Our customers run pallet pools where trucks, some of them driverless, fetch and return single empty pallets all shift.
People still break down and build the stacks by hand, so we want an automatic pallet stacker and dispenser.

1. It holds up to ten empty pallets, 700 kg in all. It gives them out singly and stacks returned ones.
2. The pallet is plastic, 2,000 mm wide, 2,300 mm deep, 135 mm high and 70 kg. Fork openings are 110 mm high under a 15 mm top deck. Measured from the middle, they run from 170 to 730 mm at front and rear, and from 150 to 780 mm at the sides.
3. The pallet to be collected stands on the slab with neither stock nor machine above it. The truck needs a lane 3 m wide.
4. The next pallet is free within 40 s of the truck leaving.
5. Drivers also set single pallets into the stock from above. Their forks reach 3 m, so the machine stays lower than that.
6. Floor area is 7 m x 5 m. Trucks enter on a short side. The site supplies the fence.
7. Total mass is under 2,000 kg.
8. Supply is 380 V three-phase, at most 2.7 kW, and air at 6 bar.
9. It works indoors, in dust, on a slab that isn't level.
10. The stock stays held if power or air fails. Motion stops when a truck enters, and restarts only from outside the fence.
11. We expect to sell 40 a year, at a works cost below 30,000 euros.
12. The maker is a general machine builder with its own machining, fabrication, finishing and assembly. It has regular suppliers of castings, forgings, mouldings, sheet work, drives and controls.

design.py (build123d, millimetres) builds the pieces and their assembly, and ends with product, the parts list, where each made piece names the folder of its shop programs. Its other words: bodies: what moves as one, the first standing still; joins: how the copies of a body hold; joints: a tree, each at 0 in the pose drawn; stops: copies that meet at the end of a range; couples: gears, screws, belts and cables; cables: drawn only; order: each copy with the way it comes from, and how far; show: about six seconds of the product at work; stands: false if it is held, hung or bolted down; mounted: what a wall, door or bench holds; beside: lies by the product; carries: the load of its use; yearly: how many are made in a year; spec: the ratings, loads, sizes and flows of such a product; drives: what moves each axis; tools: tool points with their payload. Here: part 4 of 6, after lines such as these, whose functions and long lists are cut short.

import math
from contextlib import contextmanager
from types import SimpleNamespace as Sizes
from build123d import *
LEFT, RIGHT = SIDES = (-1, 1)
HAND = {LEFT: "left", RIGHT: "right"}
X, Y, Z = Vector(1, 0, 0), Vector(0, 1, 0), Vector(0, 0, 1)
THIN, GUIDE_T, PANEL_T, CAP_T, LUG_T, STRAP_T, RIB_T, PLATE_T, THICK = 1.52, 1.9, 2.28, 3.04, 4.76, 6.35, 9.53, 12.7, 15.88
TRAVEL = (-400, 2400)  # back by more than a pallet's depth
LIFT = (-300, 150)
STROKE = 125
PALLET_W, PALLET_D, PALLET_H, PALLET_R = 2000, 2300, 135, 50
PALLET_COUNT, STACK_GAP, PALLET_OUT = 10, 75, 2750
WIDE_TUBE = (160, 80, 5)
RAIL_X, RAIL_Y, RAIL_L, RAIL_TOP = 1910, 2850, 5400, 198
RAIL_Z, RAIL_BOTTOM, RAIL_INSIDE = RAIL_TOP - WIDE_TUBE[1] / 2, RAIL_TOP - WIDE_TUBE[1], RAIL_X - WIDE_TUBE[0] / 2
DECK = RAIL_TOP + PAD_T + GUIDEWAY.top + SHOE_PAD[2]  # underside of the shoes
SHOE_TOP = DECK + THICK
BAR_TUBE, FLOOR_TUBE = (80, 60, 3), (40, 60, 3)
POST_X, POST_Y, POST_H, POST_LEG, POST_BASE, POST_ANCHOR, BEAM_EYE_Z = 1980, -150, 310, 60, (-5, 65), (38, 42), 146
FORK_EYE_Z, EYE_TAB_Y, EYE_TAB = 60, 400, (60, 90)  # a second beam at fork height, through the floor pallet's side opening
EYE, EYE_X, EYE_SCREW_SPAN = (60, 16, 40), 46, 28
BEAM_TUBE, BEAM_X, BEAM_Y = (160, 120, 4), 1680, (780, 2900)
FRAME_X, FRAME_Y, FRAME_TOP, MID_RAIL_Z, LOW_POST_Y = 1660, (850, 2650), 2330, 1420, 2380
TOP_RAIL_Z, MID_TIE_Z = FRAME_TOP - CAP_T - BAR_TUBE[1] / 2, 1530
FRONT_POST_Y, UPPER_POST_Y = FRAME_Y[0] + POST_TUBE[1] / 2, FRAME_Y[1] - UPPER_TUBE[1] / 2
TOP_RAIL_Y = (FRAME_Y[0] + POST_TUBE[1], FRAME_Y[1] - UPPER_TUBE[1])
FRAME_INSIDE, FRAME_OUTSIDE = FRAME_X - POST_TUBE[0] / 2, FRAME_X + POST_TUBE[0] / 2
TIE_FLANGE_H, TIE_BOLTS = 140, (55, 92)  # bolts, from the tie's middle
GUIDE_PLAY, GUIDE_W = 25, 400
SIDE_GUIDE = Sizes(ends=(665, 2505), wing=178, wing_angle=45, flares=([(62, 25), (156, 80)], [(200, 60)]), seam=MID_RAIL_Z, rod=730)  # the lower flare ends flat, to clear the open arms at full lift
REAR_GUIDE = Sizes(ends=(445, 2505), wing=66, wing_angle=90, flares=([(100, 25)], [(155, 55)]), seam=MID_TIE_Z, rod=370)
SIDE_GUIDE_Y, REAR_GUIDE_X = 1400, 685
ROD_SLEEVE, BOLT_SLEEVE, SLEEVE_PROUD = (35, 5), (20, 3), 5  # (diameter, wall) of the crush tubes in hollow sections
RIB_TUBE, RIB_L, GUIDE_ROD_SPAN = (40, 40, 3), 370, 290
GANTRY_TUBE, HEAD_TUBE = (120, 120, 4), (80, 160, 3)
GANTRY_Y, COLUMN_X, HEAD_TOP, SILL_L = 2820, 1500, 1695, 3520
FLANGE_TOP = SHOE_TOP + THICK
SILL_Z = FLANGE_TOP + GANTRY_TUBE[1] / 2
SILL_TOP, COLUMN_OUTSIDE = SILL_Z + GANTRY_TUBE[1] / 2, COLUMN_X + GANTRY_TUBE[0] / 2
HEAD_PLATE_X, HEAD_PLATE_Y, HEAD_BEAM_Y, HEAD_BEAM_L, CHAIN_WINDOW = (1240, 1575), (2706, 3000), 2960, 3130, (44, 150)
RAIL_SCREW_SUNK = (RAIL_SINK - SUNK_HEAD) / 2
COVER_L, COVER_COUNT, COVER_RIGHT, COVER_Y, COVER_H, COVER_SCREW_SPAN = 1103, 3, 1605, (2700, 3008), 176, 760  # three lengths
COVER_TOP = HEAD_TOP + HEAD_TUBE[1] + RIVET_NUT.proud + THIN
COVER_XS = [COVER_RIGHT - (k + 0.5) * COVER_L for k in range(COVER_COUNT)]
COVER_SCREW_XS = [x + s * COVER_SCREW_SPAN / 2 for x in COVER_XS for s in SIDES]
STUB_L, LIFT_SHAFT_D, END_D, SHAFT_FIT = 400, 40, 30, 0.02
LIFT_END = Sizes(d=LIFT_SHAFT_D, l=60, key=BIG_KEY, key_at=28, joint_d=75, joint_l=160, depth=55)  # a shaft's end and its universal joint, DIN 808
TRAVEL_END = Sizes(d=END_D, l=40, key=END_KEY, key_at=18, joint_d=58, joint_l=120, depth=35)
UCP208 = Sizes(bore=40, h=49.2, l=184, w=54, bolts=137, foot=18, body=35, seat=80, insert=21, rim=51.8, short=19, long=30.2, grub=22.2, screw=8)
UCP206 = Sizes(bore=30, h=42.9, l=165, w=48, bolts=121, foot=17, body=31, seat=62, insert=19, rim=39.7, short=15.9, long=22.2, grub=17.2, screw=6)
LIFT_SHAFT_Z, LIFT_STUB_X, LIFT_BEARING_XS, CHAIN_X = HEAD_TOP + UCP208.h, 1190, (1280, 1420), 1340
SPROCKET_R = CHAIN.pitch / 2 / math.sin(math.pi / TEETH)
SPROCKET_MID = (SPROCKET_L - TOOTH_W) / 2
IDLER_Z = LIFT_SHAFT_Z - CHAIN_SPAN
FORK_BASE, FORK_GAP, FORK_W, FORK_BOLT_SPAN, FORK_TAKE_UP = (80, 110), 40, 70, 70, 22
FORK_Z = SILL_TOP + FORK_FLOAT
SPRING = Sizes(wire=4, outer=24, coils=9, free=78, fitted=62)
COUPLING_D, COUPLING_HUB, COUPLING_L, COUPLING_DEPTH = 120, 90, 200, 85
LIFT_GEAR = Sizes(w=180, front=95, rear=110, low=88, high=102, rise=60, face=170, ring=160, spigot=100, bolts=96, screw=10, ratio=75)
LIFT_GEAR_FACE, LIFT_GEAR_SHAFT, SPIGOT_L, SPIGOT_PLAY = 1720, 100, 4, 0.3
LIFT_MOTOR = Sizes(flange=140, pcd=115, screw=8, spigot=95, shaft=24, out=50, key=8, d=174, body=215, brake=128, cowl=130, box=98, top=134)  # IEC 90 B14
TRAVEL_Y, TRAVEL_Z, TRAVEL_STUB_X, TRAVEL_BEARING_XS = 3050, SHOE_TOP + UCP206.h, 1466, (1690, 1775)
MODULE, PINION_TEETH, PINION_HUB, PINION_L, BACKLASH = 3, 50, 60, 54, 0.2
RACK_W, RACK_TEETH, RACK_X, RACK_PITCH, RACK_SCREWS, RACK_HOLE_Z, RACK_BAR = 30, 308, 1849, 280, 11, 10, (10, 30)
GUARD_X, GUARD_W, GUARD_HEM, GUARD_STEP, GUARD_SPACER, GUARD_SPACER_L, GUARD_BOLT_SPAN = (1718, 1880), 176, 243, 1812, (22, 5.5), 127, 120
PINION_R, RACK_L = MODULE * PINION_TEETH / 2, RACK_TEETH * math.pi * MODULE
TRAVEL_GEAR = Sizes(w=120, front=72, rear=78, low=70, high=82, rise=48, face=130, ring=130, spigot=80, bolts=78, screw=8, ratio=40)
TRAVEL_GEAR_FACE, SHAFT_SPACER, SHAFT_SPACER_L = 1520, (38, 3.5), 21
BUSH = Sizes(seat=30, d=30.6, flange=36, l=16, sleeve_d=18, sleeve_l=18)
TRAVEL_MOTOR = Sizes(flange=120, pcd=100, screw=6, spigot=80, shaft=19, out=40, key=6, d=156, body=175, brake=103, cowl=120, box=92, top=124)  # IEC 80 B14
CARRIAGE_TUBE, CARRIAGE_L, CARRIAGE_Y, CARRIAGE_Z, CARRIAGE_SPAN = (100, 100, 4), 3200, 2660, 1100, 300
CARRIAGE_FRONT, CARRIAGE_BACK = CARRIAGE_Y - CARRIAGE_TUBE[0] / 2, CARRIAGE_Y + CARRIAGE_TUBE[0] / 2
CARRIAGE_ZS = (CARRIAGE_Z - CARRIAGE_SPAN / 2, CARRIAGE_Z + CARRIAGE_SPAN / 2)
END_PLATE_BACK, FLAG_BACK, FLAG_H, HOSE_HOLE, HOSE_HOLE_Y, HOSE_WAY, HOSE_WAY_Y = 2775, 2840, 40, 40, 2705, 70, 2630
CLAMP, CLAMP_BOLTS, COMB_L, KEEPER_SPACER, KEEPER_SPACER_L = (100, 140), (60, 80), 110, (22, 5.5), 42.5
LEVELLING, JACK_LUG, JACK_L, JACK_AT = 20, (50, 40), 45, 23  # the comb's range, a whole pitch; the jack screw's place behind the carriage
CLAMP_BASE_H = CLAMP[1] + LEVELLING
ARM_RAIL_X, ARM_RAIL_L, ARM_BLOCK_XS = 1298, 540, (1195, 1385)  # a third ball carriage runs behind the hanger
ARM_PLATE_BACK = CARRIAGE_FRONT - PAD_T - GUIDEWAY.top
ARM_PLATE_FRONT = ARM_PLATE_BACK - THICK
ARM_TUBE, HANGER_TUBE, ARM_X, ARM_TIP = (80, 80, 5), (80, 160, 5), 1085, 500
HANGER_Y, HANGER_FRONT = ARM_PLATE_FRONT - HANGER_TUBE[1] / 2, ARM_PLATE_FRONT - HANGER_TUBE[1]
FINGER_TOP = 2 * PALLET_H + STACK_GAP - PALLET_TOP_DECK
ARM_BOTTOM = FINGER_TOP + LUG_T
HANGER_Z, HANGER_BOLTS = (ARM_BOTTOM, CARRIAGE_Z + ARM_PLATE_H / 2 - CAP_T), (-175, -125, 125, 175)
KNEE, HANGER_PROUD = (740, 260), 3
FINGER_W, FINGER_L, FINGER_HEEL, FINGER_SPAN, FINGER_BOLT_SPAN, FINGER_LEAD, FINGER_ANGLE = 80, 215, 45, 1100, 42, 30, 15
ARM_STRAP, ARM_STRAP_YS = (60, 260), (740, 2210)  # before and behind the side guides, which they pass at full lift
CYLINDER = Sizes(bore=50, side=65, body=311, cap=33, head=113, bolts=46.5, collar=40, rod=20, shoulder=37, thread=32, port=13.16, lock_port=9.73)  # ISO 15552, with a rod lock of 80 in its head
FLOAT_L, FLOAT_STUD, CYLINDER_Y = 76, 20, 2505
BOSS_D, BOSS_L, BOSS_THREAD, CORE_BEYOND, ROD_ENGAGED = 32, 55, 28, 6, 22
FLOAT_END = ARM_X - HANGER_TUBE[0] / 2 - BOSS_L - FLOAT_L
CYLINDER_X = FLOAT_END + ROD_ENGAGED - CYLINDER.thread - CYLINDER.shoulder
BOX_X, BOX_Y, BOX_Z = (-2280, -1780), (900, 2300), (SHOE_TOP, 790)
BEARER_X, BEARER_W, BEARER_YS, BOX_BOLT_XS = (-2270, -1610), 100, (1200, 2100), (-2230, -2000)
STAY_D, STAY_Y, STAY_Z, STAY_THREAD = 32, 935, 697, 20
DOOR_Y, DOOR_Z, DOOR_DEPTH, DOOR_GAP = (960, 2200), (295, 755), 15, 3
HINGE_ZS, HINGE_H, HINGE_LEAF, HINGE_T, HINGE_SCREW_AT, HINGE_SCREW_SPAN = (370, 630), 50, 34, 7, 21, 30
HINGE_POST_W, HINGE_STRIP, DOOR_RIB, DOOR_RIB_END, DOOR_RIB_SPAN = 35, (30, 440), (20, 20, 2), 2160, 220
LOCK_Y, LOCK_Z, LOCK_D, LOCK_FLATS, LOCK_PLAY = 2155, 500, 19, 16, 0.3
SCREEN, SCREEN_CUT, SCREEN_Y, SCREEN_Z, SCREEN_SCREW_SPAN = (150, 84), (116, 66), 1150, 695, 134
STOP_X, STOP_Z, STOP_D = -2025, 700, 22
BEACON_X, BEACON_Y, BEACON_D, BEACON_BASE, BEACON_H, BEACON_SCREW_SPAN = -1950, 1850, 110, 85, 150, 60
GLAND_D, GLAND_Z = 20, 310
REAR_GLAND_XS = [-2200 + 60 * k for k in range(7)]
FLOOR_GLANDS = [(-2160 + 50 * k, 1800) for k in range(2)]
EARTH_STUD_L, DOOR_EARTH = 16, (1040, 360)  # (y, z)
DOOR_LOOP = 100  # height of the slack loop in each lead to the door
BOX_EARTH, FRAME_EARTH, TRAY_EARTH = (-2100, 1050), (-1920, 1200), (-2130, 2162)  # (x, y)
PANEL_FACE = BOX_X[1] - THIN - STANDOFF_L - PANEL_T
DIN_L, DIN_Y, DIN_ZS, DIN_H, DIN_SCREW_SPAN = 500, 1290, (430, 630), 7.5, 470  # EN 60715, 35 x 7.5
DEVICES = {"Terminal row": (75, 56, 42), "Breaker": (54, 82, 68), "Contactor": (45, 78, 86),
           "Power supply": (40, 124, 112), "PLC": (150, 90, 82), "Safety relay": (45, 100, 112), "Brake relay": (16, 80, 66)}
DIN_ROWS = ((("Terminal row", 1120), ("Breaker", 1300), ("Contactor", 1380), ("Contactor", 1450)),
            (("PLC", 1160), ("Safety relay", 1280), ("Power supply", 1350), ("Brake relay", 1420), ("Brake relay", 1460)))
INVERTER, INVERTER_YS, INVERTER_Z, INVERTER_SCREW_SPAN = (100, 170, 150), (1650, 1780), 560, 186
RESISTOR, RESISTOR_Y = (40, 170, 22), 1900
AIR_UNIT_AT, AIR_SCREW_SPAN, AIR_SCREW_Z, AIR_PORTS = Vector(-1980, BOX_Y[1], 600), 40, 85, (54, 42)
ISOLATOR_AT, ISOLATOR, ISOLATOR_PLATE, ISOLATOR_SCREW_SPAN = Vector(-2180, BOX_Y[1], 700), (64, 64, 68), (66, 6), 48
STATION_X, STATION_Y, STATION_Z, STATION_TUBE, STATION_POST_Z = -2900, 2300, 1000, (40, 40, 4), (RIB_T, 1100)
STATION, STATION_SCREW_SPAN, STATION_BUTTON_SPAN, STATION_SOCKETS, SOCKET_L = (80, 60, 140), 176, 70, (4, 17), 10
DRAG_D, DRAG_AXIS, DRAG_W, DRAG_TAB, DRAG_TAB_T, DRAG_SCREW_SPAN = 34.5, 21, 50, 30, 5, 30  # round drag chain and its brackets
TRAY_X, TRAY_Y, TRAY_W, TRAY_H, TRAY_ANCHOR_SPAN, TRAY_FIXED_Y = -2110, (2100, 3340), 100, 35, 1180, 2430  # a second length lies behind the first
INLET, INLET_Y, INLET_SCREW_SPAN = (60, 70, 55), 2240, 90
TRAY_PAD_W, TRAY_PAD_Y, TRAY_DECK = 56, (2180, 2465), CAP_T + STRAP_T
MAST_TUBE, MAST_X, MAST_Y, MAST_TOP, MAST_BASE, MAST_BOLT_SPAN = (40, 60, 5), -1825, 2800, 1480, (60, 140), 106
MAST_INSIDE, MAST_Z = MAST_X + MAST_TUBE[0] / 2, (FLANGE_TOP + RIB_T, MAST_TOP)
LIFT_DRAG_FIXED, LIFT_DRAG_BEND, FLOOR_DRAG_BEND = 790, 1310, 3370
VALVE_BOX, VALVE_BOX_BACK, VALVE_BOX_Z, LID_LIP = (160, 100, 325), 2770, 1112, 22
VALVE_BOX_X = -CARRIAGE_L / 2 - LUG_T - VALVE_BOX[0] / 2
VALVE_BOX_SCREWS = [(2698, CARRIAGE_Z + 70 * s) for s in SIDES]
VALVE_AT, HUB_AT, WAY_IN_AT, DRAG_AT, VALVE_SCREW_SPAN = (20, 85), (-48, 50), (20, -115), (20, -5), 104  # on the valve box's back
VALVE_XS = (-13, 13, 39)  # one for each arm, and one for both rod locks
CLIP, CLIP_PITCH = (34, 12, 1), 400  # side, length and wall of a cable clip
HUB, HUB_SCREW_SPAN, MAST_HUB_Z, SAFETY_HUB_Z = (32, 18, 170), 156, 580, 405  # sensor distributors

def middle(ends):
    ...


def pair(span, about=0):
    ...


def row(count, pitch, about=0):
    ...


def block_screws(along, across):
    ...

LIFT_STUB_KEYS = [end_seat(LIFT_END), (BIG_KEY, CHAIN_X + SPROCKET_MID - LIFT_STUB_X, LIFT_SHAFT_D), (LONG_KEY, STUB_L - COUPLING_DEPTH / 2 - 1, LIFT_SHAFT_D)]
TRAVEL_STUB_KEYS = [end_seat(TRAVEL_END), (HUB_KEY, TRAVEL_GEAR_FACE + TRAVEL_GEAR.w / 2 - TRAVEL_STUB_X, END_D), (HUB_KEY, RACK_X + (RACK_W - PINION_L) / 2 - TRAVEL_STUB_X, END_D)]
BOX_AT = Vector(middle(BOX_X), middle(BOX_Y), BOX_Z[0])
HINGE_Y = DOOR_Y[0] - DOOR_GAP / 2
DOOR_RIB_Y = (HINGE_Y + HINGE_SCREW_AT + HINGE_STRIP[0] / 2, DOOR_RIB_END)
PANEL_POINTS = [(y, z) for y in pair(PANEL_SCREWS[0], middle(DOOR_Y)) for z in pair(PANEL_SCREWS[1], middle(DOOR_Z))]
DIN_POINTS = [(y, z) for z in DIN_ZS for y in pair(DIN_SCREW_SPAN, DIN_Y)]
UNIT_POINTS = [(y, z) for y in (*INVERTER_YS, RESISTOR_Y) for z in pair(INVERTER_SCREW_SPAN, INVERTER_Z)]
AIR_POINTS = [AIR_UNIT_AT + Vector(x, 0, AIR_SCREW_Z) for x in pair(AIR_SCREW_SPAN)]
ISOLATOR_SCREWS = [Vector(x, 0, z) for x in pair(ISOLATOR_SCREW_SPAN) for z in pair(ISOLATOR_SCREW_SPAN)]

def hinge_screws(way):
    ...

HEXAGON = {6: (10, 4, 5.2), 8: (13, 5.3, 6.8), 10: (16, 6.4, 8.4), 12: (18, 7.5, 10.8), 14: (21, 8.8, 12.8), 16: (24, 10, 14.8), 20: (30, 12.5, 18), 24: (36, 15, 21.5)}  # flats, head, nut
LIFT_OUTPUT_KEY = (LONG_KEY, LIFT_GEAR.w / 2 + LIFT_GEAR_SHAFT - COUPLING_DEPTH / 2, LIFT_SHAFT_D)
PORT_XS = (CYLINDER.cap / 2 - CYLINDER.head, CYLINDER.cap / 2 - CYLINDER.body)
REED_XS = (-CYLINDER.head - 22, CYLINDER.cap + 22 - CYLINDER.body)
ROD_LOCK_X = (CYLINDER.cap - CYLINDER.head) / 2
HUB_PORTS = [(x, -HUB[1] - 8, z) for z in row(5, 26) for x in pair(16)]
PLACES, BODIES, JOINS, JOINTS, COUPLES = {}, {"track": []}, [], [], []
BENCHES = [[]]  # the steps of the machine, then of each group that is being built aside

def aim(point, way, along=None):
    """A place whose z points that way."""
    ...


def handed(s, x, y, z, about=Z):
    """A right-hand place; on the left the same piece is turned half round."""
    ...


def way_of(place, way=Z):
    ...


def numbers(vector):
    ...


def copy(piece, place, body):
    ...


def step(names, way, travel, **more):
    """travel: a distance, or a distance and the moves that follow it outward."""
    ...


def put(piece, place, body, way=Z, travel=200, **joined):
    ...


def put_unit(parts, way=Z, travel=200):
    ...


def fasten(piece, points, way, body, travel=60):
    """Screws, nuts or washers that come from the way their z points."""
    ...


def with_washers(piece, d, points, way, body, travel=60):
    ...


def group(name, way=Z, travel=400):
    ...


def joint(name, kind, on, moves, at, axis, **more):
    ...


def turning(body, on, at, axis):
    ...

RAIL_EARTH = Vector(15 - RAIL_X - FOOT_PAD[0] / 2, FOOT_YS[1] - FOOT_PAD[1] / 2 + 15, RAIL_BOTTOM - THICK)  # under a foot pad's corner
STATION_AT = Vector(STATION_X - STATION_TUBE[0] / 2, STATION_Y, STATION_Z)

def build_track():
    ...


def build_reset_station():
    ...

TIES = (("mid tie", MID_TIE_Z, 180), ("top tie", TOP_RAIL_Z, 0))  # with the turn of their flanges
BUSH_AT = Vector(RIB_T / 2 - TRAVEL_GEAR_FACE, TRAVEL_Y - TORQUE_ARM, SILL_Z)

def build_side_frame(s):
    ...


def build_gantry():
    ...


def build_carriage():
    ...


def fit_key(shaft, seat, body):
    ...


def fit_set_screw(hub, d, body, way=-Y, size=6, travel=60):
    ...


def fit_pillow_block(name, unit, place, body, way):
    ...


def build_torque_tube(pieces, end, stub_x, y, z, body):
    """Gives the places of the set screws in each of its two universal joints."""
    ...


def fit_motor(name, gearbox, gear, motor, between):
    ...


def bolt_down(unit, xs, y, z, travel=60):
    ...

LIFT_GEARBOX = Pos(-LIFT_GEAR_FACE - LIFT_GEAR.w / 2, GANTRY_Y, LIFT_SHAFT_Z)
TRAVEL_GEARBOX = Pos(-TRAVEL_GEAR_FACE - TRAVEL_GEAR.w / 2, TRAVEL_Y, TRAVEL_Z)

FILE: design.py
def build_lift_drive():
    body = turning("lift shaft", "frame", (0, GANTRY_Y, LIFT_SHAFT_Z), X)
    with group("lift shaft line", Z, 800):
        hubs = build_torque_tube(("Lift torque tube", "Lift tube end", "Lift universal joint"), LIFT_END, LIFT_STUB_X, GANTRY_Y, LIFT_SHAFT_Z, body)
        for s in SIDES:
            stub, wheel = (handed(s, x, GANTRY_Y, LIFT_SHAFT_Z) for x in (LIFT_STUB_X, CHAIN_X))
            with group(f"{HAND[s]} lift stub", X * s, 100):
                put("Lift stub", stub, body)
                fit_key(stub, LIFT_STUB_KEYS[1], body)
                put("Sprocket", wheel, body, X * s, STUB_L)
                fit_set_screw(wheel * Pos(SPROCKET_MID, 0, 0), LIFT_SHAFT_D, body)
                for x, e in zip(LIFT_BEARING_XS, SIDES):
                    fit_pillow_block("Lift", UCP208, handed(s * e, e * x, GANTRY_Y, LIFT_SHAFT_Z), body, X * (s * e))
                fit_key(stub, LIFT_STUB_KEYS[0], body)
            for hub in hubs[s]:
                fit_set_screw(hub, LIFT_SHAFT_D, body)
        fit_key(PLACES["Lift stub"][0], LIFT_STUB_KEYS[2], body)
        coupling = Pos(COUPLING_DEPTH - COUPLING_L / 2 - LIFT_STUB_X - STUB_L, GANTRY_Y, LIFT_SHAFT_Z)
        put("Jaw coupling", coupling, body, -X)
    bolt_down(UCP208, LIFT_BEARING_XS, GANTRY_Y, HEAD_TOP)
    with group("lift gearmotor", -X):
        _, output, pinion = put_unit([("Lift gearbox", LIFT_GEARBOX, "frame"), ("Lift output", LIFT_GEARBOX, body), ("Lift input", LIFT_GEARBOX * Pos(0, 0, LIFT_GEAR.rise), "lift rotor")])
        fit_key(LIFT_GEARBOX, LIFT_OUTPUT_KEY, body)
        fit_motor("Lift", LIFT_GEARBOX, LIFT_GEAR, LIFT_MOTOR, [pinion, output])
    for y, e in zip(pair(LIFT_GEAR.bolts, GANTRY_Y), SIDES):
        fasten("Bolt M10x30", [(PLATE_T - LIFT_GEAR_FACE, y, z) for z in pair(LIFT_GEAR.bolts, LIFT_SHAFT_Z)], X, "frame", (35, Y * (20 * e), Z * 800))
    for x in pair(COUPLING_L - COUPLING_DEPTH):
        fit_set_screw(coupling * Pos(x, 0, 0), LIFT_SHAFT_D, body)


def build_chain(s):
    x, cheek_x = s * CHAIN_X, FORK_GAP / 2 + RIB_T
    centre = Pos(x, GANTRY_Y, IDLER_Z)
    body = turning(f"{HAND[s]} idler", "frame", centre.position, X)
    with group(body, Y, 1500):
        base = put("Fork base", Pos(x, GANTRY_Y, FORK_Z), "frame")
        for at in pair(FORK_GAP + RIB_T, x):
            put("Fork cheek", Pos(at, GANTRY_Y, FORK_Z + PLATE_T), "frame", weld=[base])
        idler, _ = put_unit([("Idler", centre, body), ("Idler ring", centre, "frame")])
        fasten("Bolt M16x80", [(x + s * cheek_x, GANTRY_Y, IDLER_Z)], X * s, "frame", 100)
        fasten("Locking nut M16", [(x - s * cheek_x, GANTRY_Y, IDLER_Z)], X * -s, "frame")
    under = [Vector(x, y, SILL_TOP - GANTRY_TUBE[1]) for y in pair(FORK_BOLT_SPAN, GANTRY_Y)]
    fasten("Idler spring", under, -Z, "frame")
    with_washers("Bolt M12x220", 12, [point - Z * SPRING.fitted for point in under], -Z, "frame", 205)
    for y, e in zip(pair(FORK_BOLT_SPAN, GANTRY_Y), SIDES):
        fasten("Thin nut M12", [(x, y, FORK_Z + PLATE_T)], Z, "frame", (12, Y * (100 * e)))
    with group(f"{HAND[s]} chain anchor", X * -s):
        slide = put("Comb slide", Pos(x, CARRIAGE_BACK + THICK, CARRIAGE_Z), "carriage")
        put("Chain comb", Pos(x, GANTRY_Y - SPROCKET_R, CARRIAGE_Z), "carriage", Y, weld=[slide])
    fasten("Thin nut M12", [(x, CARRIAGE_BACK + JACK_AT, CARRIAGE_Z + CLAMP_BASE_H / 2 + THICK)], Z, "carriage")
    fasten("Bolt M12x45", [(x, CARRIAGE_BACK + JACK_AT, CARRIAGE_Z + CLAMP[1] / 2 + JACK_L)], Z, "carriage")
    chain = copy("Lift chain", Pos(x, GANTRY_Y, LIFT_SHAFT_Z), "frame")  # it runs round with the carriage, but is drawn standing
    BENCHES[-1].append({"put": [chain], "in_place": "threaded"})
    back = CARRIAGE_BACK + THICK + RIB_T + KEEPER_SPACER_L
    bolts = [Vector(at, back, z) for at in pair(CLAMP_BOLTS[0], x) for z in pair(CLAMP_BOLTS[1], CARRIAGE_Z)]
    fasten("Keeper spacer", [point - Y * (KEEPER_SPACER_L / 2) for point in bolts], Y, "carriage", 300)
    put("Chain keeper", Pos(x, back, CARRIAGE_Z), "carriage", X * -s)
    fasten("Bolt M10x75", [point + Y * RIB_T for point in bolts], Y, "carriage", 300)
    sprocket, comb = (idler.replace("Idler", piece) for piece in ("Sprocket", "Chain comb"))
    COUPLES.append({"follows": "lift shaft", "drive": "lift", "between": [sprocket, comb], "belt": chain})
    COUPLES.append({"follows": body, "drive": "lift shaft", "between": [idler, sprocket], "belt": chain})


def fit_torque_arm():
    with group("torque arm", X):
        plate = put("Torque plate", Pos(-TRAVEL_GEAR_FACE, TRAVEL_Y, TRAVEL_Z), "frame")
        rubber, _ = put_unit([("Torque bush", aim(BUSH_AT, X), "frame"), ("Bush sleeve", aim(BUSH_AT - X * (BUSH.sleeve_l / 2), X), "frame")], X)
        JOINS.append([rubber, plate, "press"])
    fasten("Bolt M8x20", [(RIB_T - TRAVEL_GEAR_FACE, y, z) for y in pair(TRAVEL_GEAR.bolts, TRAVEL_Y) for z in pair(TRAVEL_GEAR.bolts, TRAVEL_Z)], X, "frame")

def build_travel_drive():
    body = turning("travel shaft", "frame", (0, TRAVEL_Y, TRAVEL_Z), X)
    with group("travel shaft line", Z, 200):
        hubs = build_torque_tube(("Travel torque tube", "Tube end", "Universal joint"), TRAVEL_END, TRAVEL_STUB_X, TRAVEL_Y, TRAVEL_Z, body)
        for s in SIDES:
            stub, wheel = (handed(s, x, TRAVEL_Y, TRAVEL_Z) for x in (TRAVEL_STUB_X, RACK_X))
            with group(f"{HAND[s]} travel stub", X * s, 100):
                put("Travel stub", stub, body)
                if s == LEFT:
                    fit_key(stub, TRAVEL_STUB_KEYS[1], body)
                    _, output, pinion = put_unit([("Travel gearbox", TRAVEL_GEARBOX, "frame"), ("Travel output", TRAVEL_GEARBOX, body),
                                                   ("Travel input", TRAVEL_GEARBOX * Pos(0, 0, TRAVEL_GEAR.rise), "travel rotor")], X, STUB_L)
                    fit_torque_arm()
                    for e in SIDES:
                        put("Shaft spacer", TRAVEL_GEARBOX * aim(X * (e * (TRAVEL_GEAR.w - 4 + SHAFT_SPACER_L) / 2), X), body, X * e, STUB_L)
                for x in TRAVEL_BEARING_XS:
                    fit_pillow_block("Travel", UCP206, handed(-s, -x, TRAVEL_Y, TRAVEL_Z), body, X * s)
                fit_key(stub, TRAVEL_STUB_KEYS[2], body)
                put("Pinion", wheel, body, X * s)
                fit_set_screw(wheel * Pos(-PINION_L / 2, 0, 0), END_D, body)
                fit_key(stub, TRAVEL_STUB_KEYS[0], body)
            for hub in hubs[s]:
                fit_set_screw(hub, END_D, body)
    bolt_down(UCP206, TRAVEL_BEARING_XS, TRAVEL_Y, SHOE_TOP, (200, Y * 1200))
    with_washers("Bolt M10x35", 10, [BUSH_AT + X * (BUSH.sleeve_l / 2)], X, "frame")
    fit_motor("Travel", TRAVEL_GEARBOX, TRAVEL_GEAR, TRAVEL_MOTOR, [pinion, output])
    for s in SIDES:
        tops = [Vector(s * middle(TRAVEL_BEARING_XS), y, SHOE_TOP + GUARD_SPACER_L) for y in pair(GUARD_BOLT_SPAN, TRAVEL_Y)]
        fasten("Guard spacer", [top - Z * (GUARD_SPACER_L / 2) for top in tops], Z, "frame", 200)
        put("Pinion guard", handed(s, RACK_X, TRAVEL_Y, SHOE_TOP + GUARD_SPACER_L), "frame")
        fasten("Bolt M10x140", [top + Z * PANEL_T for top in tops], Z, "frame", 150)


def cylinder_at(s):
    return handed(s, CYLINDER_X, CYLINDER_Y, CARRIAGE_Z)


def build_arm(s):
    body, x, inward = f"{HAND[s]} arm", s * ARM_X, X * -s
    put("Arm plate", handed(s, ARM_X, ARM_PLATE_FRONT + THICK / 2, CARRIAGE_Z, Y), body, -Y)
    fasten("Sunk screw M8x25", [(along, ARM_PLATE_FRONT + RAIL_SCREW_SUNK, z) for level in CARRIAGE_ZS for along, z in block_screws(x, level)], -Y, body)
    fasten("Cap screw M8x25", [(along, ARM_PLATE_FRONT, z) for at in ARM_BLOCK_XS for level in CARRIAGE_ZS for along, z in block_screws(s * at, level)], -Y, body)
    barrel, _ = put_unit([("Arm cylinder", cylinder_at(s), "carriage"), ("Cylinder rod", cylinder_at(s), body)], inward)
    fasten("Cap screw M8x25", [(s * (CYLINDER_X + RIB_T), y, z) for y in pair(CYLINDER.bolts, CYLINDER_Y) for z in pair(CYLINDER.bolts, CARRIAGE_Z)], -inward, "carriage")
    put_unit([("Flow control", Pos((cylinder_at(s) * Pos(at, 0, CYLINDER.side / 2)).position), "carriage") for at in PORT_XS])
    put("Rod lock elbow", Pos((cylinder_at(s) * Pos(ROD_LOCK_X, 0, CYLINDER.side / 2)).position), "carriage")
    for at in REED_XS:
        put("Cylinder switch", cylinder_at(s) * Pos(at, 0, CYLINDER.side / 2 - 6), "carriage", clamp=[barrel])
    put("Thin nut M16", aim((s * FLOAT_END, CYLINDER_Y, CARRIAGE_Z), inward), body, -inward, 60)
    with group(body, -inward, (ROD_ENGAGED + 1, Y * -2600)):
        hanger = put("Hanger", Pos(x, HANGER_Y, middle(HANGER_Z)), body)
        arm = put("Arm", Pos(x, middle((ARM_TIP, HANGER_FRONT)), ARM_BOTTOM + ARM_TUBE[1] / 2), body, -Y, weld=[hanger])
        for z, e in zip(HANGER_Z, SIDES):
            put("Wide cap", aim((x, HANGER_Y, z), Z * e, Y), body, Z * e, weld=[hanger])
            knee = put("Knee plate", Pos(x + e * (ARM_TUBE[0] + LUG_T) / 2, ARM_PLATE_FRONT - 15, ARM_BOTTOM + 15), body, X * e, weld=[hanger, arm])
            if e == -s:  # on the pallets' side; the rear strap stands on the knee plate
                for y, on, out in zip(ARM_STRAP_YS, (arm, knee), (0, LUG_T)):
                    put("Arm strap", Pos(x + e * (ARM_TUBE[0] / 2 + out + RIB_T / 2), y, FINGER_TOP + ARM_STRAP[1] / 2), body, X * e, weld=[on])
        for y in (y for finger in pair(FINGER_SPAN, PALLET_D / 2) for y in pair(FINGER_BOLT_SPAN, finger)):
            put("Bolt sleeve", Pos(x, y, ARM_BOTTOM + ARM_TUBE[1] / 2), body, weld=[arm])
        for z in HANGER_BOLTS:
            put("Hanger sleeve", aim((x, HANGER_Y - HANGER_PROUD / 2, CARRIAGE_Z + z), Y), body, Y, weld=[hanger])
        put("Square cap", aim((x, ARM_TIP, ARM_BOTTOM + ARM_TUBE[1] / 2), -Y), body, -Y, weld=[arm])
        boss = aim((x - s * HANGER_TUBE[0] / 2, CYLINDER_Y, CARRIAGE_Z), inward)
        put("Rod boss", boss, body, inward, weld=[hanger])
        put("Floating joint", boss * Pos(0, 0, BOSS_L), body, inward)
    with_washers("Bolt M12x180", 12, [(x, HANGER_FRONT - HANGER_PROUD, CARRIAGE_Z + z) for z in HANGER_BOLTS], -Y, body, 200)
    for y in pair(FINGER_SPAN, PALLET_D / 2):
        put("Finger saddle", Pos(x, y, FINGER_TOP), body, -Z, 100)
        put("Finger", handed(s, ARM_X, y, FINGER_TOP), body, -Z, 100)
        fasten("Bolt M12x100", [(x, at, ARM_BOTTOM + ARM_TUBE[1]) for at in pair(FINGER_BOLT_SPAN, y)], Z, body, 110)


def build_tie(name, z, turn):
    with group(name, Z, 900):
        tie = put("Rear tie", Pos(0, UPPER_POST_Y, z), "frame")
        for x in (x for s in SIDES for x in pair(GUIDE_ROD_SPAN, s * REAR_GUIDE_X)):
            put("Rod sleeve", aim((x, UPPER_POST_Y, z), Y), "frame", Y, weld=[tie])
        flanges = {s: Location((s * (FRAME_INSIDE - PLATE_T - RIB_T / 2), UPPER_POST_Y, z), (turn, 0, 0)) for s in SIDES}
        for s in SIDES:
            put("Tie flange", flanges[s], "frame", X * s, weld=[tie])
    for s in SIDES:
        fasten("Bolt M10x20", [(flanges[s] * Pos(-s * RIB_T / 2, 0, -down)).position for down in TIE_BOLTS], X * -s, "frame")


def build_guide(kind, s, guide, face, reach):
    """face: the middle of the seam; reach: from there to the tube that holds the rods."""
    back = way_of(face, Y)
    levels = (0, TOP_RAIL_Z - guide.seam)

    def rods(y):
        return [(face * Pos(x, y, z)).position for z in levels for x in pair(GUIDE_ROD_SPAN)]

    with group(f"{HAND[s]} {kind.lower()} guide", -back, 200):
        upper = put(f"{kind} guide upper", face, "frame")
        lower = put(f"{kind} guide lower", face * Rot(0, 180, 0), "frame", -Z, weld=[upper])
        ribs = [put("Guide rib", face * Pos(0, GUIDE_T + RIB_TUBE[0] / 2, z), "frame", back, weld=on) for z, on in zip(levels, ([upper, lower], [upper]))]
        for k, point in enumerate(rods(GUIDE_T + RIB_TUBE[2])):
            put(f"{kind} guide rod", aim(point, -back), "frame", back, weld=[ribs[k // 2]])
        fasten("Nut M24", rods(reach - SLEEVE_PROUD - HEXAGON[24][2]), back, "frame", 200)
    fasten("Nut M24", rods(reach + BAR_TUBE[0] + SLEEVE_PROUD), back, "frame")


def fit_gland(point, way, wall):
    fasten("Cable gland", [point], way, "frame")
    fasten("Gland nut", [Vector(point) - way * wall], -way, "frame")


def clinch(sheet, points, way, body):
    JOINS.extend([nut, sheet, "press"] for nut in fasten("Clinch nut", points, way, body, 20))


def device_at(level, y):
    return Vector(PANEL_FACE - DIN_H, y, DIN_ZS[level])


def build_panel():
    with group("panel", -X, 600):
        panel = put("Panel", Pos(PANEL_FACE, middle(DOOR_Y), middle(DOOR_Z)), "frame")
        clinch(panel, [(PANEL_FACE + PANEL_T, y, z) for y, z in DIN_POINTS + UNIT_POINTS], X, "frame")
        rails = put_unit([("DIN rail", Pos(PANEL_FACE, DIN_Y, z), "frame") for z in DIN_ZS], -X)
        fasten("Button screw M5x8", [(PANEL_FACE - 1, y, z) for y, z in DIN_POINTS], -X, "frame")
        for level, devices in enumerate(DIN_ROWS):
            for name, y in devices:
                put(name, Pos(device_at(level, y)), "frame", Y, 600, clamp=[rails[level]])
        for name, y in zip(("Lift inverter", "Travel inverter", "Braking resistor"), (*INVERTER_YS, RESISTOR_Y)):
            put(name, Pos(PANEL_FACE, y, INVERTER_Z), "frame", -X)
        fasten("Button screw M5x10", [(PANEL_FACE - 5, y, z) for y, z in UNIT_POINTS], -X, "frame")
    fasten("Button screw M6x10", [(PANEL_FACE, y, z) for y, z in PANEL_POINTS], -X, "frame")


def build_control_box():
    home, outside = Pos(BOX_AT), BOX_X[0]
    doorway = Pos(outside, middle(DOOR_Y), middle(DOOR_Z))
    with group("control box", Z, 700):
        floor = put("Box floor", home, "frame")
        hood = put("Box hood", home, "frame", Z, 600, weld=[floor])
        put("Box back", home, "frame", X, weld=[floor, hood])
        with group("box face", -X, 100):
            face = put("Box face", home, "frame")
            stop = put("Door stop", doorway, "frame", X, weld=[face])
            post = put("Hinge post", Pos(outside + THIN, HINGE_Y - HINGE_SCREW_AT, BOX_Z[0]), "frame", X, weld=[face])
        JOINS.extend([[face, floor, "weld"], [face, hood, "weld"], [post, floor, "weld"], [post, hood, "weld"]])
        put("Earth stud", Pos(*BOX_EARTH, BOX_Z[0] + PANEL_T), "frame", weld=[floor])
        fasten("Standoff", [(BOX_X[1] - THIN, y, z) for y, z in PANEL_POINTS], -X, "frame", 600)
        fasten("Button screw M6x10", [(BOX_X[1], y, z) for y, z in PANEL_POINTS], X, "frame")
        for x in REAR_GLAND_XS:
            fit_gland((x, BOX_Y[1], GLAND_Z), Y, THIN)
        for x, y in FLOOR_GLANDS:
            fit_gland((x, y, BOX_Z[0]), -Z, PANEL_T)
        clinch(hood, [point - Y * THIN for point in AIR_POINTS], -Y, "frame")
        put("Air service unit", aim(AIR_UNIT_AT, Z, -Y), "frame", Y)
        fasten("Button screw M5x10", [point + Y * 5 for point in AIR_POINTS], Y, "frame")
        put("Isolator", Pos(ISOLATOR_AT - Y * THIN), "frame", -Y, (200, X * -600))
        put_unit([("Isolator plate", Pos(ISOLATOR_AT), "frame"), ("Isolator handle", Pos(ISOLATOR_AT), "isolator")], Y)
        fasten("Button screw M5x16", [ISOLATOR_AT + point + Y * ISOLATOR_PLATE[1] for point in ISOLATOR_SCREWS], Y, "frame")
        button = aim((STOP_X, BOX_Y[0], STOP_Z), -Y)
        put_unit([("Stop button body", button, "frame"), ("Stop button head", button, "stop button")], -Y)
        fasten("Stop button nut", [(STOP_X, BOX_Y[0] + THIN, STOP_Z)], Y, "frame", 120)
        put("Stop button contacts", button, "frame", Y, 120)
        beacon = Pos(BEACON_X, BEACON_Y, BOX_Z[1])
        put_unit([("Beacon base", beacon, "frame"), ("Beacon lens", beacon, "frame")])
        fasten("Button screw M5x8", [(BEACON_X, y, BOX_Z[1] - THIN) for y in pair(BEACON_SCREW_SPAN, BEACON_Y)], -Z, "frame")
    fasten("Bolt M10x16", [(x, y, BOX_Z[0] + PANEL_T) for x in BOX_BOLT_XS for y in BEARER_YS], Z, "frame")
    fasten("Bolt M10x16", [(BOX_X[1] - THIN, STAY_Y, STAY_Z)], -X, "frame", (60, Y * 200, X * -600))
    build_panel()
    put("Door seal", doorway, "frame", -X, glue=[stop])


def build_door():
    outside = BOX_X[0]
    lock = Pos(outside, LOCK_Y, LOCK_Z)
    with group("door", -X):
        door = put("Door", Pos(BOX_AT), "door")
        put("Earth stud", aim((outside + THIN, *DOOR_EARTH), X), "door", X, weld=[door])
        strip = put("Hinge strip", Pos(outside + THIN, HINGE_Y + HINGE_SCREW_AT, BOX_Z[0]), "door", X, weld=[door])
        for z in pair(DOOR_RIB_SPAN, middle(DOOR_Z)):
            put("Door rib", Pos(outside + THIN + DOOR_RIB[0] / 2, middle(DOOR_RIB_Y), z), "door", X, weld=[door, strip])
        for z in HINGE_ZS:
            pin = Pos(outside - HINGE_T, HINGE_Y, z)
            put_unit([("Hinge box leaf", pin, "frame"), ("Hinge door leaf", pin, "door")], -X)
        fasten("Button screw M5x16", hinge_screws(1), X, "door")
        put_unit([("Lock barrel", lock, "door"), ("Lock knob", lock, "door lock")], -X)
        fasten("Lock nut", [(outside + THIN, LOCK_Y, LOCK_Z)], X, "door")
    fasten("Button screw M5x16", hinge_screws(-1), X, "frame")
    # The cam goes on with the door open; with the door shut, its way is through the screen's cut-out
    put("Lock cam", lock, "door lock", X, (40, Vector(0, SCREEN_Y - LOCK_Y, SCREEN_Z - LOCK_Z), X * -300))
    put("Touch screen", Pos(outside, SCREEN_Y, SCREEN_Z), "door", -X)
    fasten("Button screw M5x8", [(outside + THIN, y, SCREEN_Z) for y in pair(SCREEN_SCREW_SPAN, SCREEN_Y)], X, "door")


VALVE_BOX_AT = Vector(VALVE_BOX_X, VALVE_BOX_BACK, VALVE_BOX_Z)
MAST_HUBS = [Vector(MAST_X, MAST_Y - MAST_TUBE[1] / 2, z) for z in (MAST_HUB_Z, SAFETY_HUB_Z)]
LIFT_DRAG = (("frame", aim((MAST_INSIDE, MAST_Y, LIFT_DRAG_FIXED), X, Z)), ("carriage", aim(VALVE_BOX_AT + Vector(DRAG_AT[0], 0, DRAG_AT[1]), Y, Z)))
FLOOR_DRAG = (("track", aim((TRAY_X, TRAY_FIXED_Y, TRAY_DECK), Z, Y)), ("frame", aim((TRAY_X, BEARER_YS[1] + DRAG_TAB / 2, DECK), -Z, Y)))


def on_valve_box(at):
    return VALVE_BOX_AT + Vector(at[0], -PANEL_T, at[1])


def build_cable_ways():
    wall, rim = Vector(-CARRIAGE_L / 2, HOSE_HOLE_Y, CARRIAGE_Z), VALVE_BOX_AT - Y * VALVE_BOX[1]
    with group("valve box", -X):
        box = put("Valve box", Pos(VALVE_BOX_AT), "carriage")
        clinch(box, [(wall.X - LUG_T - PANEL_T, y, z) for y, z in VALVE_BOX_SCREWS], -X, "carriage")
        clinch(box, [on_valve_box((x, DRAG_AT[1] - DRAG_TAB / 2)) for x in pair(DRAG_SCREW_SPAN, DRAG_AT[0])], -Y, "carriage")
        for e in SIDES:
            clinch(box, [rim + Vector(0, LID_LIP / 2, e * (VALVE_BOX[2] / 2 - PANEL_T))], Z * -e, "carriage")
        for piece, at, span in (("Valve island", VALVE_AT, VALVE_SCREW_SPAN), ("Distributor", HUB_AT, HUB_SCREW_SPAN)):
            clinch(box, [on_valve_box(at) + Vector(0, PANEL_T, z) for z in pair(span)], Y, "carriage")
            put(piece, Pos(on_valve_box(at)), "carriage", -Y)
            fasten("Button screw M5x10", [on_valve_box(at) + Vector(0, -5, z) for z in pair(span)], -Y, "carriage")
        put("Thin grommet", aim(on_valve_box(WAY_IN_AT), Y), "carriage", Y, 30)
    fasten("Button screw M5x10", [(wall.X, y, z) for y, z in VALVE_BOX_SCREWS], X, "carriage")
    put("Thick grommet", aim(wall, -X), "carriage", X, 30)
    put("Valve lid", Pos(rim), "carriage", -Y, 100)
    for e in SIDES:
        fasten("Button screw M5x8", [rim + Vector(0, LID_LIP / 2, e * (VALVE_BOX[2] / 2 + THIN))], Z * e, "carriage")
    with group("cable mast", Z, (20, X * -600)):
        base = put("Mast base", Pos(MAST_X, MAST_Y, FLANGE_TOP), "frame")
        put("Mast", Pos(MAST_X, MAST_Y, middle(MAST_Z)), "frame", weld=[base])
    fasten("Bolt M10x20", [(MAST_X, y, FLANGE_TOP + RIB_T) for y in pair(MAST_BOLT_SPAN, MAST_Y)], Z, "frame")
    for hub in MAST_HUBS:
        put("Distributor", Pos(hub), "frame", -Y)
        fasten("Button screw M5x10", [hub + Vector(0, -5, z) for z in pair(HUB_SCREW_SPAN)], -Y, "frame")
    for body, place in (*LIFT_DRAG, *FLOOR_DRAG):
        put("Drag chain bracket", place, body, way_of(place), 30)
        fasten("Button screw M5x10", [(place * Pos(-DRAG_TAB / 2, y, DRAG_TAB_T)).position for y in pair(DRAG_SCREW_SPAN)], way_of(place), body, 20)


def fit_cable_clips():
    runs = (("Mast-1", [(MAST_X - MAST_TUBE[0] / 2, MAST_Y - 5, z) for z in row(3, CLIP_PITCH, MAST_HUB_Z + CLIP_PITCH - 40)], -X, Z),
            ("Sill-1", [(x, GANTRY_Y - GANTRY_TUBE[0] / 2, SILL_Z) for x in row(8, CLIP_PITCH)], -Y, X),
            ("Side beam-2", [(BEAM_X + BEAM_TUBE[0] / 2 - 22, y, DECK) for y in row(3, CLIP_PITCH, LOW_POST_Y - CLIP_PITCH + 100)], Z, Y))
    for tube, points, way, along in runs:
        for point in points:
            put("Cable clip", aim(point, way, along), "frame", way, 50, glue=[tube])
    put("Cable clip", aim((0, CARRIAGE_BACK - BAR_TUBE[1], CARRIAGE_Z), -Y, X), "carriage", -Y, 50, glue=["Upright-2"])


def build_covers():
    nuts = fasten("Rivet nut", [(x, HEAD_BEAM_Y, HEAD_TOP + HEAD_TUBE[1]) for x in COVER_SCREW_XS], Z, "frame")
    JOINS.extend([nut, "Head beam-1", "crimp"] for nut in nuts)
    with group("end cover", Z, 800):
        last = put("Shaft cover", Pos(COVER_XS[0], middle(COVER_Y), COVER_TOP), "frame")
        put("Cover end", Pos(COVER_RIGHT - 0.5, middle(COVER_Y), COVER_TOP), "frame", X, weld=[last])
    put_unit([("Shaft cover", Pos(x, middle(COVER_Y), COVER_TOP), "frame") for x in COVER_XS[1:]], Z, 800)
    fasten("Button screw M6x16", [(x, HEAD_BEAM_Y, COVER_TOP) for x in COVER_SCREW_XS], Z, "frame")


def load_pallets():
    """The lowest lies on the floor, the second on the fingers, which are drawn back for it, and each other one on the pallet below."""
    # Nothing guides a pallet: a truck carries it
    put("Pallet", Pos(0, PALLET_D / 2, 0), "pallet 1", -Y, PALLET_OUT)
    joint("pallet 1", "slide", "track", "pallet 1", (0, 0, 0), -Y, range=[0, PALLET_OUT], loose=True)
    opened = {name: [s * STROKE, 0, 0] for s in SIDES for name in BODIES[f"{HAND[s]} arm"]}
    at = Vector(0, PALLET_D / 2, PALLET_H + STACK_GAP)
    step([copy("Pallet", Pos(at), "pallet 2")], Z, PALLET_OUT, aside=opened)
    joint("pallet 2", "slide", "carriage", "pallet 2", at, Z, range=[-at.Z, STACK_GAP], loose=True, after={"pallet 1": PALLET_OUT, "left arm": STROKE, "right arm": STROKE})
    for k in range(3, PALLET_COUNT + 1):
        at += Z * PALLET_H
        put("Pallet", Pos(at), f"pallet {k}", Z, PALLET_OUT)
        joint(f"pallet {k}", "slide", f"pallet {k - 1}", f"pallet {k}", at, Z, range=[0, STACK_GAP], loose=True)


joint("travel", "slide", "track", "frame", (0, GANTRY_Y, DECK), Y, range=list(TRAVEL))
joint("lift", "slide", "frame", "carriage", (0, GANTRY_Y, CARRIAGE_Z), Z, range=list(LIFT))
for side in SIDES:
    joint(f"{HAND[side]} arm", "slide", "carriage", f"{HAND[side]} arm", (side * ARM_RAIL_X, ARM_PLATE_BACK, CARRIAGE_Z), X * side, range=[0, STROKE])
joint("door", "hinge", "frame", "door", (BOX_X[0] - HINGE_T, HINGE_Y, middle(HINGE_ZS)), Z, range=[0, 180], after={"door lock": 90})
joint("door lock", "hinge", "door", "door lock", (BOX_X[0], LOCK_Y, LOCK_Z), X, range=[0, 90])
joint("stop button", "slide", "frame", "stop button", (STOP_X, BOX_Y[0], STOP_Z), Y, range=[0, 5])
joint("isolator", "hinge", "frame", "isolator", ISOLATOR_AT, Y, range=[0, 90])
COUPLES.append({"follows": "travel shaft", "drive": "travel", "ratio": -180 / math.pi / PINION_R, "between": ["Pinion-1", "Rack-1"]})

build_track()
build_reset_station()
for side in SIDES:
    build_side_frame(side)
build_gantry()
build_travel_drive()
build_carriage()
build_lift_drive()
for side in SIDES:
    build_chain(side)
    build_arm(side)
for tie in TIES:
    build_tie(*tie)
for side in SIDES:
    build_guide("Rear", side, REAR_GUIDE, Pos(side * REAR_GUIDE_X, PALLET_D + GUIDE_PLAY, REAR_GUIDE.seam), TOP_RAIL_Y[1] - PALLET_D - GUIDE_PLAY)
    build_guide("Side", side, SIDE_GUIDE, Location((side * (PALLET_W / 2 + GUIDE_PLAY), SIDE_GUIDE_Y, SIDE_GUIDE.seam), (0, 0, -90 * side)), FRAME_INSIDE - PALLET_W / 2 - GUIDE_PLAY)
build_control_box()
build_door()
build_cable_ways()
fit_cable_clips()
build_covers()
load_pallets()


# ---------------------------------------------------------------- cables and hoses

CABLES = []
POWER, SIGNAL, AIR, EARTH = "black rubber", "grey plastic", "blue plastic", "green plastic"
BUNDLE = 6.5  # from the middle of a drag chain to each cable in it
FLOOR_LANE = TRAY_Y[0] - 240  # where the reset station's leads cross the floor


def run(body, radius, *corners):
    """Points with their directions along straight runs, each corner rounded."""
    corners = [Vector(corner) for corner in corners]
    legs = [b - a for a, b in zip(corners, corners[1:])]
    points = [(corners[0], legs[0])]
    for corner, before, after in zip(corners[1:], legs, legs[1:]):
        back = min(radius * math.tan(math.radians(before.get_angle(after)) / 2), before.length / 2, after.length / 2)
        points += [(corner - before.normalized() * back, before), (corner + after.normalized() * back, after)]
    points.append((corners[-1], legs[-1]))
    return [[body, numbers(at), numbers(way.normalized())] for k, (at, way) in enumerate(points) if k == 0 or (at - points[k - 1][0]).length > 1]


def cable(d, finish, *stretches, sweep=0):
    """Each stretch is a body and the corners on it. Bends have four diameters' radius; those of the last stretch may sweep wider."""
    radii = [4 * d] * (len(stretches) - 1) + [max(4 * d, sweep)]
    CABLES.append({"d": d, "finish": finish, "through": [point for (body, *corners), radius in zip(stretches, radii) for point in run(body, radius, *corners)]})


def walk(start, *moves):
    """Corners from a start; each move sets some of x, y and z."""
    corners = [Vector(start)]
    for move in moves:
        corners.append(Vector(*[move.get(axis, now) for axis, now in zip("xyz", corners[-1])]))
    return corners


def to(**coordinates):
    return coordinates


def in_chain(end, bend, across=0, high=0, start=DRAG_TAB):
    """A straight run of a drag chain, or of a cable in it, from its bracket to where the bend begins."""
    way = way_of(end[1], X)
    first = (end[1] * Pos(start, across, DRAG_AXIS + high)).position
    return [first, first + way * (bend - first.dot(way))]


def terminal(name, side, y=0, out=20, nth=0):
    """A terminal on the top (1) or underside (-1) of a device, so far out from the rail."""
    if name in DEVICES:
        level, at = [(level, at) for level, devices in enumerate(DIN_ROWS) for device, at in devices if device == name][nth]
        return device_at(level, at) + Vector(-out, y, side * DEVICES[name][1] / 2)
    return Vector(PANEL_FACE - out, (*INVERTER_YS, RESISTOR_Y)[nth] + y, INVERTER_Z + side * INVERTER[1] / 2)


def jumper(d, finish, start, end, z):
    """Between two terminals, along the wiring lane at that height."""
    cable(d, finish, ("frame", *walk(start, to(z=z), to(x=end.X, y=end.Y), to(z=end.Z))))


def wire_panel():
    low, mid, high = DIN_ZS[0] - 85, middle(DIN_ZS), DIN_ZS[1] + 100
    for start, z, x in zip((terminal("Terminal row", 1), terminal("Breaker", -1)), (mid - 15, low), pair(24, ISOLATOR_AT.X)):
        back = BOX_Y[1] - THIN - ISOLATOR[2]
        cable(6, POWER, ("frame", *walk(start, to(z=z), to(x=x), to(y=back - 150), to(z=ISOLATOR_AT.Z), to(y=back))))
    jumper(4, SIGNAL, terminal("Power supply", -1, 12, 10), terminal("Contactor", 1, 18, 8), mid + 5)
    jumper(4, SIGNAL, terminal("Contactor", -1, 18, 8), terminal("Contactor", -1, 18, 8, 1), low + 15)
    jumper(6, POWER, terminal("Breaker", 1, 10), terminal("Contactor", 1), mid - 15)
    jumper(6, POWER, terminal("Contactor", -1), terminal("Contactor", -1, nth=1), low)
    jumper(5, POWER, terminal("Breaker", 1, -10, 40), terminal("Power supply", -1, out=40), mid - 10)
    jumper(5, POWER, terminal("Inverter", 1, 20, 70), terminal("Resistor", 1, out=17, nth=2), high - 10)
    for k, name in enumerate(("PLC", "Safety relay")):
        jumper(4, SIGNAL, terminal("Power supply", 1, -10, 15 + 10 * k), terminal(name, 1, out=15 + 10 * k), high)
    jumper(4, SIGNAL, terminal("Safety relay", -1, out=80), terminal("PLC", -1, 65, 58), mid + 15)
    for k in range(2):
        feed, inverter = terminal("Contactor", 1, 10, 20 + 12 * k, 1), terminal("Inverter", 1, -15, 90 + 15 * k, k)
        cable(6, POWER, ("frame", *walk(feed, to(z=mid - 15), to(x=inverter.X, y=DIN_Y + DIN_L / 2 + 30), to(z=high - 30), to(y=inverter.Y), to(z=inverter.Z))))
        jumper(4, SIGNAL, terminal("Safety relay", -1, out=52 + 8 * k), terminal("Contactor", 1, -12, 52 + 8 * k, k), mid)
        jumper(4, SIGNAL, terminal("Contactor", 1, 18, 8, 1), terminal("Brake relay", -1, out=24 + 10 * k, nth=k), mid + 5)
        jumper(4, SIGNAL, terminal("PLC", -1, 50, 6 + 6 * k), terminal("Brake relay", -1, out=6 + 6 * k, nth=k), mid + 20)
        start, end = terminal("PLC", 1, 50, 36 + 8 * k), terminal("Inverter", 1, 0, 118 + 8 * k, k)
        jumper(4, SIGNAL, start, end, high + 12)
        start, end = terminal("Brake relay", -1, out=36 + 6 * k, nth=k), terminal("Inverter", -1, -20, 70 + 30 * k, k)
        cable(4, SIGNAL, ("frame", *walk(start, to(z=mid + 20), to(y=DIN_Y + DIN_L / 2 + 50), to(z=low + 70), to(x=end.X, y=end.Y), to(z=end.Z))))
    relay, plc = terminal("Safety relay", 1, out=80), [terminal("PLC", 1, y, 56) for y in (-50, -25)]
    cable(6, SIGNAL, ("frame", *walk((STOP_X, BOX_Y[0] + 50, STOP_Z), to(y=BOX_Y[0] + 130), to(x=relay.X, y=relay.Y, z=high + 30), to(z=relay.Z))))
    cable(5, SIGNAL, ("frame", *walk((BEACON_X, BEACON_Y, BOX_Z[1]), to(z=high + 20), to(y=plc[1].Y), to(x=plc[1].X), to(z=plc[1].Z))))
    cable(5, SIGNAL, ("door", *walk((BOX_X[0] + 22, SCREEN_Y - SCREEN_CUT[0] / 2 + 0.5, SCREEN_Z), to(y=DOOR_Y[0] + 70))),
          ("frame", *walk((BOX_X[0] + 60, DOOR_Y[0] + 30, SCREEN_Z - DOOR_LOOP / 2), to(z=SCREEN_Z - DOOR_LOOP), to(x=BOX_X[0] + 130), to(z=high - 10),
                          to(x=plc[0].X), to(y=plc[0].Y), to(z=plc[0].Z))))


def wire_earth():
    """Box, door and travelling frame hang on the terminal row, tray and floor rails on the inlet; each has a stud of its own."""
    stud, earth = Vector(*BOX_EARTH, BOX_Z[0] + PANEL_T + 3), terminal("Terminal row", -1, -30, 12)
    cable(4, EARTH, ("frame", *walk(stud + X * 6, to(x=earth.X, y=earth.Y), to(z=earth.Z))))
    cable(4, EARTH, ("frame", *walk(stud - X * 6, to(x=stud.X - 40), to(z=DOOR_EARTH[1] + DOOR_LOOP), to(x=BOX_X[0] + 80, y=DOOR_EARTH[0]), to(z=DOOR_EARTH[1] + 30))),
          ("door", *walk((BOX_X[0] + 50, *DOOR_EARTH), to(x=BOX_X[0] + THIN + EARTH_STUD_L))))
    jumper(4, EARTH, Vector(*FRAME_EARTH, SHOE_TOP + EARTH_STUD_L), terminal("Terminal row", -1, 30, 20), GLAND_Z + 50)
    stud, inlet = Vector(*TRAY_EARTH, CAP_T + EARTH_STUD_L), Vector(TRAY_X, INLET_Y - INLET[1] / 2, TRAY_DECK + 40)
    cable(4, EARTH, ("track", *walk(inlet, to(y=stud.Y), to(x=stud.X, z=stud.Z))))
    cable(4, EARTH, ("track", *walk(stud, to(z=2 * TRAY_H), to(x=TRAY_X + TRAY_W / 2 + 10), to(z=3), to(y=RAIL_EARTH.Y - 160),
                                    to(x=RAIL_EARTH.X, y=RAIL_EARTH.Y, z=40), to(z=RAIL_EARTH.Z - EARTH_STUD_L))))


def out_of_box(start, gland):
    """From a terminal along the box's floor and out through a rear gland."""
    return walk(start, to(z=GLAND_Z + 75 - 11 * gland), to(x=REAR_GLAND_XS[gland], y=BOX_Y[1] - 90, z=GLAND_Z), to(y=BOX_Y[1]), to(y=BOX_Y[1] + 100))


def wire_motor(gearbox, gear, motor, nth, way):
    """way: the corners between the box and the motor, for the power cable and for the encoder's beside it."""
    face = gearbox.position + Vector(0, gear.face, gear.rise)
    gland, encoder = face + Vector(0, 72 + motor.box, motor.top - 26), face + Y * (motor.body + motor.cowl + 40)
    cable(11, POWER, ("frame", *out_of_box(terminal("Inverter", -1, 10, 110, nth), 2 - 2 * nth)),
          ("frame", *way, gland + Vector(-110, 130, 0), gland + Y * 130, gland), sweep=150)
    beside = [Vector(corner) + Vector(0, 9, -9) * 1.3 for corner in way]
    cable(7, POWER, ("frame", *out_of_box(terminal("PLC", -1, 15 - 12 * nth, 56), 3 - 2 * nth)),
          ("frame", *beside, encoder + Vector(-70, 90, 0), encoder + Y * 90, encoder), sweep=150)


def air_port(side):
    return AIR_UNIT_AT + Vector(side * AIR_PORTS[0] / 2, AIR_PORTS[1], 0)


def station_socket(k):
    """The corners from a socket of the reset station down its post and along the floor toward the tray. The last socket is the gate switch's."""
    y = STATION_Y - STATION_TUBE[1] / 2 - 5
    start = STATION_AT + Vector(-STATION[1] / 2, row(*STATION_SOCKETS)[k], -STATION[2] / 2 - SOCKET_L)
    return walk(start, to(z=start.Z - 40), to(y=y, z=start.Z - 100 - 60 * k), to(x=STATION_X + 10 - 10 * k, z=start.Z - 200 - 60 * k), to(z=RIB_T + 6),
                to(y=y - 90), to(y=y - 150, z=5), to(y=FLOOR_LANE - 10 * k), to(x=TRAY_X - 100))


def wire_beams():
    """Both beam eyes' leads run under the left rail to the reset station."""
    low, high = PLACES["Beam eye"]
    starts = (walk((low * Pos(EYE[0] / 4, EYE[1], 0)).position, to(y=EYE_TAB_Y + 60)), walk((high * Pos(0, EYE[1] / 2, -EYE[2] / 2)).position, to(z=60), to(y=POST_Y + 150)))
    for k, start in enumerate(starts):
        under = walk(start[-1], to(x=15 - 7 * k - RAIL_X - WIDE_TUBE[0] / 2, y=start[-1].Y + 150, z=RAIL_BOTTOM - 4), to(y=FLOOR_LANE - 300), to(y=FLOOR_LANE - 100, z=5))
        cable(5, SIGNAL, ("track", *start[:-1], *under, *station_socket(k + 1)[::-1]))

def wire_supply():
    """From the inlet and the reset station through the floor's drag chain; the cables go up through the box's floor, the hose under it to the air unit."""
    side = Vector(TRAY_X, INLET_Y + INLET[1] / 2, TRAY_DECK + DRAG_AXIS)
    *down, last = station_socket(0)
    starts = ([side - X * BUNDLE], down + walk(last, to(x=TRAY_X + TRAY_W / 2 - 12), to(y=TRAY_Y[0] - 20, z=12), to(y=side.Y + 10))[1:], [side + Vector(BUNDLE / 2, 0, BUNDLE)])
    ends = [walk((x, y + 100, DECK - 70), to(y=y), to(z=GLAND_Z + 10 * k), to(x=end.X, y=end.Y), to(z=end.Z))
            for k, ((x, y), end) in enumerate(zip(FLOOR_GLANDS, (terminal("Terminal row", -1, out=14), terminal("Safety relay", -1, -15, 88))))]
    port = air_port(LEFT)
    ends.append(walk((TRAY_X, BEARER_YS[1] - 160, DECK - 30), to(x=middle(REAR_GLAND_XS[2:4])), to(y=port.Y), to(z=port.Z), to(x=port.X)))
    for (d, finish, across, high), start, end in zip(((11, POWER, BUNDLE, 0), (9, SIGNAL, -BUNDLE, -3), (8, AIR, -BUNDLE / 2, BUNDLE)), starts, ends):
        under = in_chain(FLOOR_DRAG[1], FLOOR_DRAG_BEND, -across, high, -2 * DRAG_TAB)[::-1]
        cable(d, finish, ("track", *start, *in_chain(FLOOR_DRAG[0], FLOOR_DRAG_BEND, across, high, -2 * DRAG_TAB)), ("frame", *under, *end))


def wire_carriage():
    """Up the mast, through the lift's drag chain into the valve box, and between the beams to the cylinders."""
    island, hub, way_in = on_valve_box(VALVE_AT), on_valve_box(HUB_AT), on_valve_box(WAY_IN_AT)
    ports = [hub + Vector(port) for port in HUB_PORTS]
    air = walk(air_port(RIGHT), to(x=middle(REAR_GLAND_XS[5:])), to(y=BOX_Y[1] + 160, z=GLAND_Z + 20))
    starts = (out_of_box(terminal("PLC", -1, -15, 56), 4), air)
    ends = ((to(y=ports[0].Y - 55), to(x=ports[0].X, z=ports[0].Z), to(y=ports[0].Y)), (to(y=way_in.Y - 35), to(y=way_in.Y - 16, z=island.Z - 100), to(z=island.Z - 43)))
    for e, finish, start, end in zip(SIDES, (SIGNAL, AIR), starts, ends):
        up, down = in_chain(LIFT_DRAG[0], LIFT_DRAG_BEND, -e * BUNDLE, 0, -2 * DRAG_TAB), in_chain(LIFT_DRAG[1], LIFT_DRAG_BEND, e * BUNDLE, 0, -DRAG_TAB)[::-1]
        low = GLAND_Z + 10 - 6 * e
        cable(8, finish, ("frame", *start, (up[0].X, MAST_Y - 160, low), (up[0].X, up[0].Y, low), *up),
              ("carriage", down[0], *walk(down[1], to(y=way_in.Y + 40, z=way_in.Z), *end)))
    wall = -CARRIAGE_L / 2
    for k, (s, port) in enumerate((s, port) for s in SIDES for port in range(2)):
        dy, dz = 3.5 * s, 7 * port - 3.5
        elbow = (cylinder_at(s) * Pos(PORT_XS[port], 0, CYLINDER.side / 2 + 14)).position + Y * 28
        cable(6, AIR, ("carriage", *walk(island + Vector(13 * s + 5 - 10 * (1 - port), -50, -43), to(y=HOSE_HOLE_Y + 4 + dy, z=CARRIAGE_Z + dz), to(x=wall + 14),
                                         to(x=wall + 104, y=HOSE_WAY_Y + 4 + dy), to(x=elbow.X + 60 if s == LEFT else elbow.X - 60), to(x=elbow.X, y=elbow.Y + 40, z=elbow.Z), to(y=elbow.Y))))
        switch, socket = (cylinder_at(s) * Pos(REED_XS[port], 0, CYLINDER.side / 2 + 1)).position, ports[2 + k]
        cable(4, SIGNAL, ("carriage", *walk(socket, to(y=HOSE_HOLE_Y - 7), to(x=wall - 60, z=CARRIAGE_Z - 6 + 4 * k), to(x=wall + 10), to(x=wall + 100, y=HOSE_WAY_Y - 7),
                                            to(x=switch.X), to(z=switch.Z + 40), to(y=switch.Y), to(z=switch.Z))))
    for k, s in enumerate(SIDES):  # to the rod locks, above the other hoses
        elbow = (cylinder_at(s) * Pos(ROD_LOCK_X, 0, CYLINDER.side / 2 + 14)).position + Y * 28
        cable(4, AIR, ("carriage", *walk(island + Vector(44 - 10 * k, -50, -43), to(y=HOSE_HOLE_Y + 4 + 6 * k, z=CARRIAGE_Z + 9), to(x=wall + 14),
                                         to(x=wall + 104, y=HOSE_WAY_Y + 4 + 6 * k), to(x=elbow.X - 60 * s), to(x=elbow.X, y=elbow.Y + 40, z=elbow.Z), to(y=elbow.Y))))
    for k, x in enumerate(VALVE_XS):
        coil = island + Vector(x, -40 - 12 * k, 43)
        cable(4, SIGNAL, ("carriage", *walk(ports[9 - k], to(y=coil.Y - 10), to(z=coil.Z + 24), to(x=coil.X, y=coil.Y), to(z=coil.Z))))
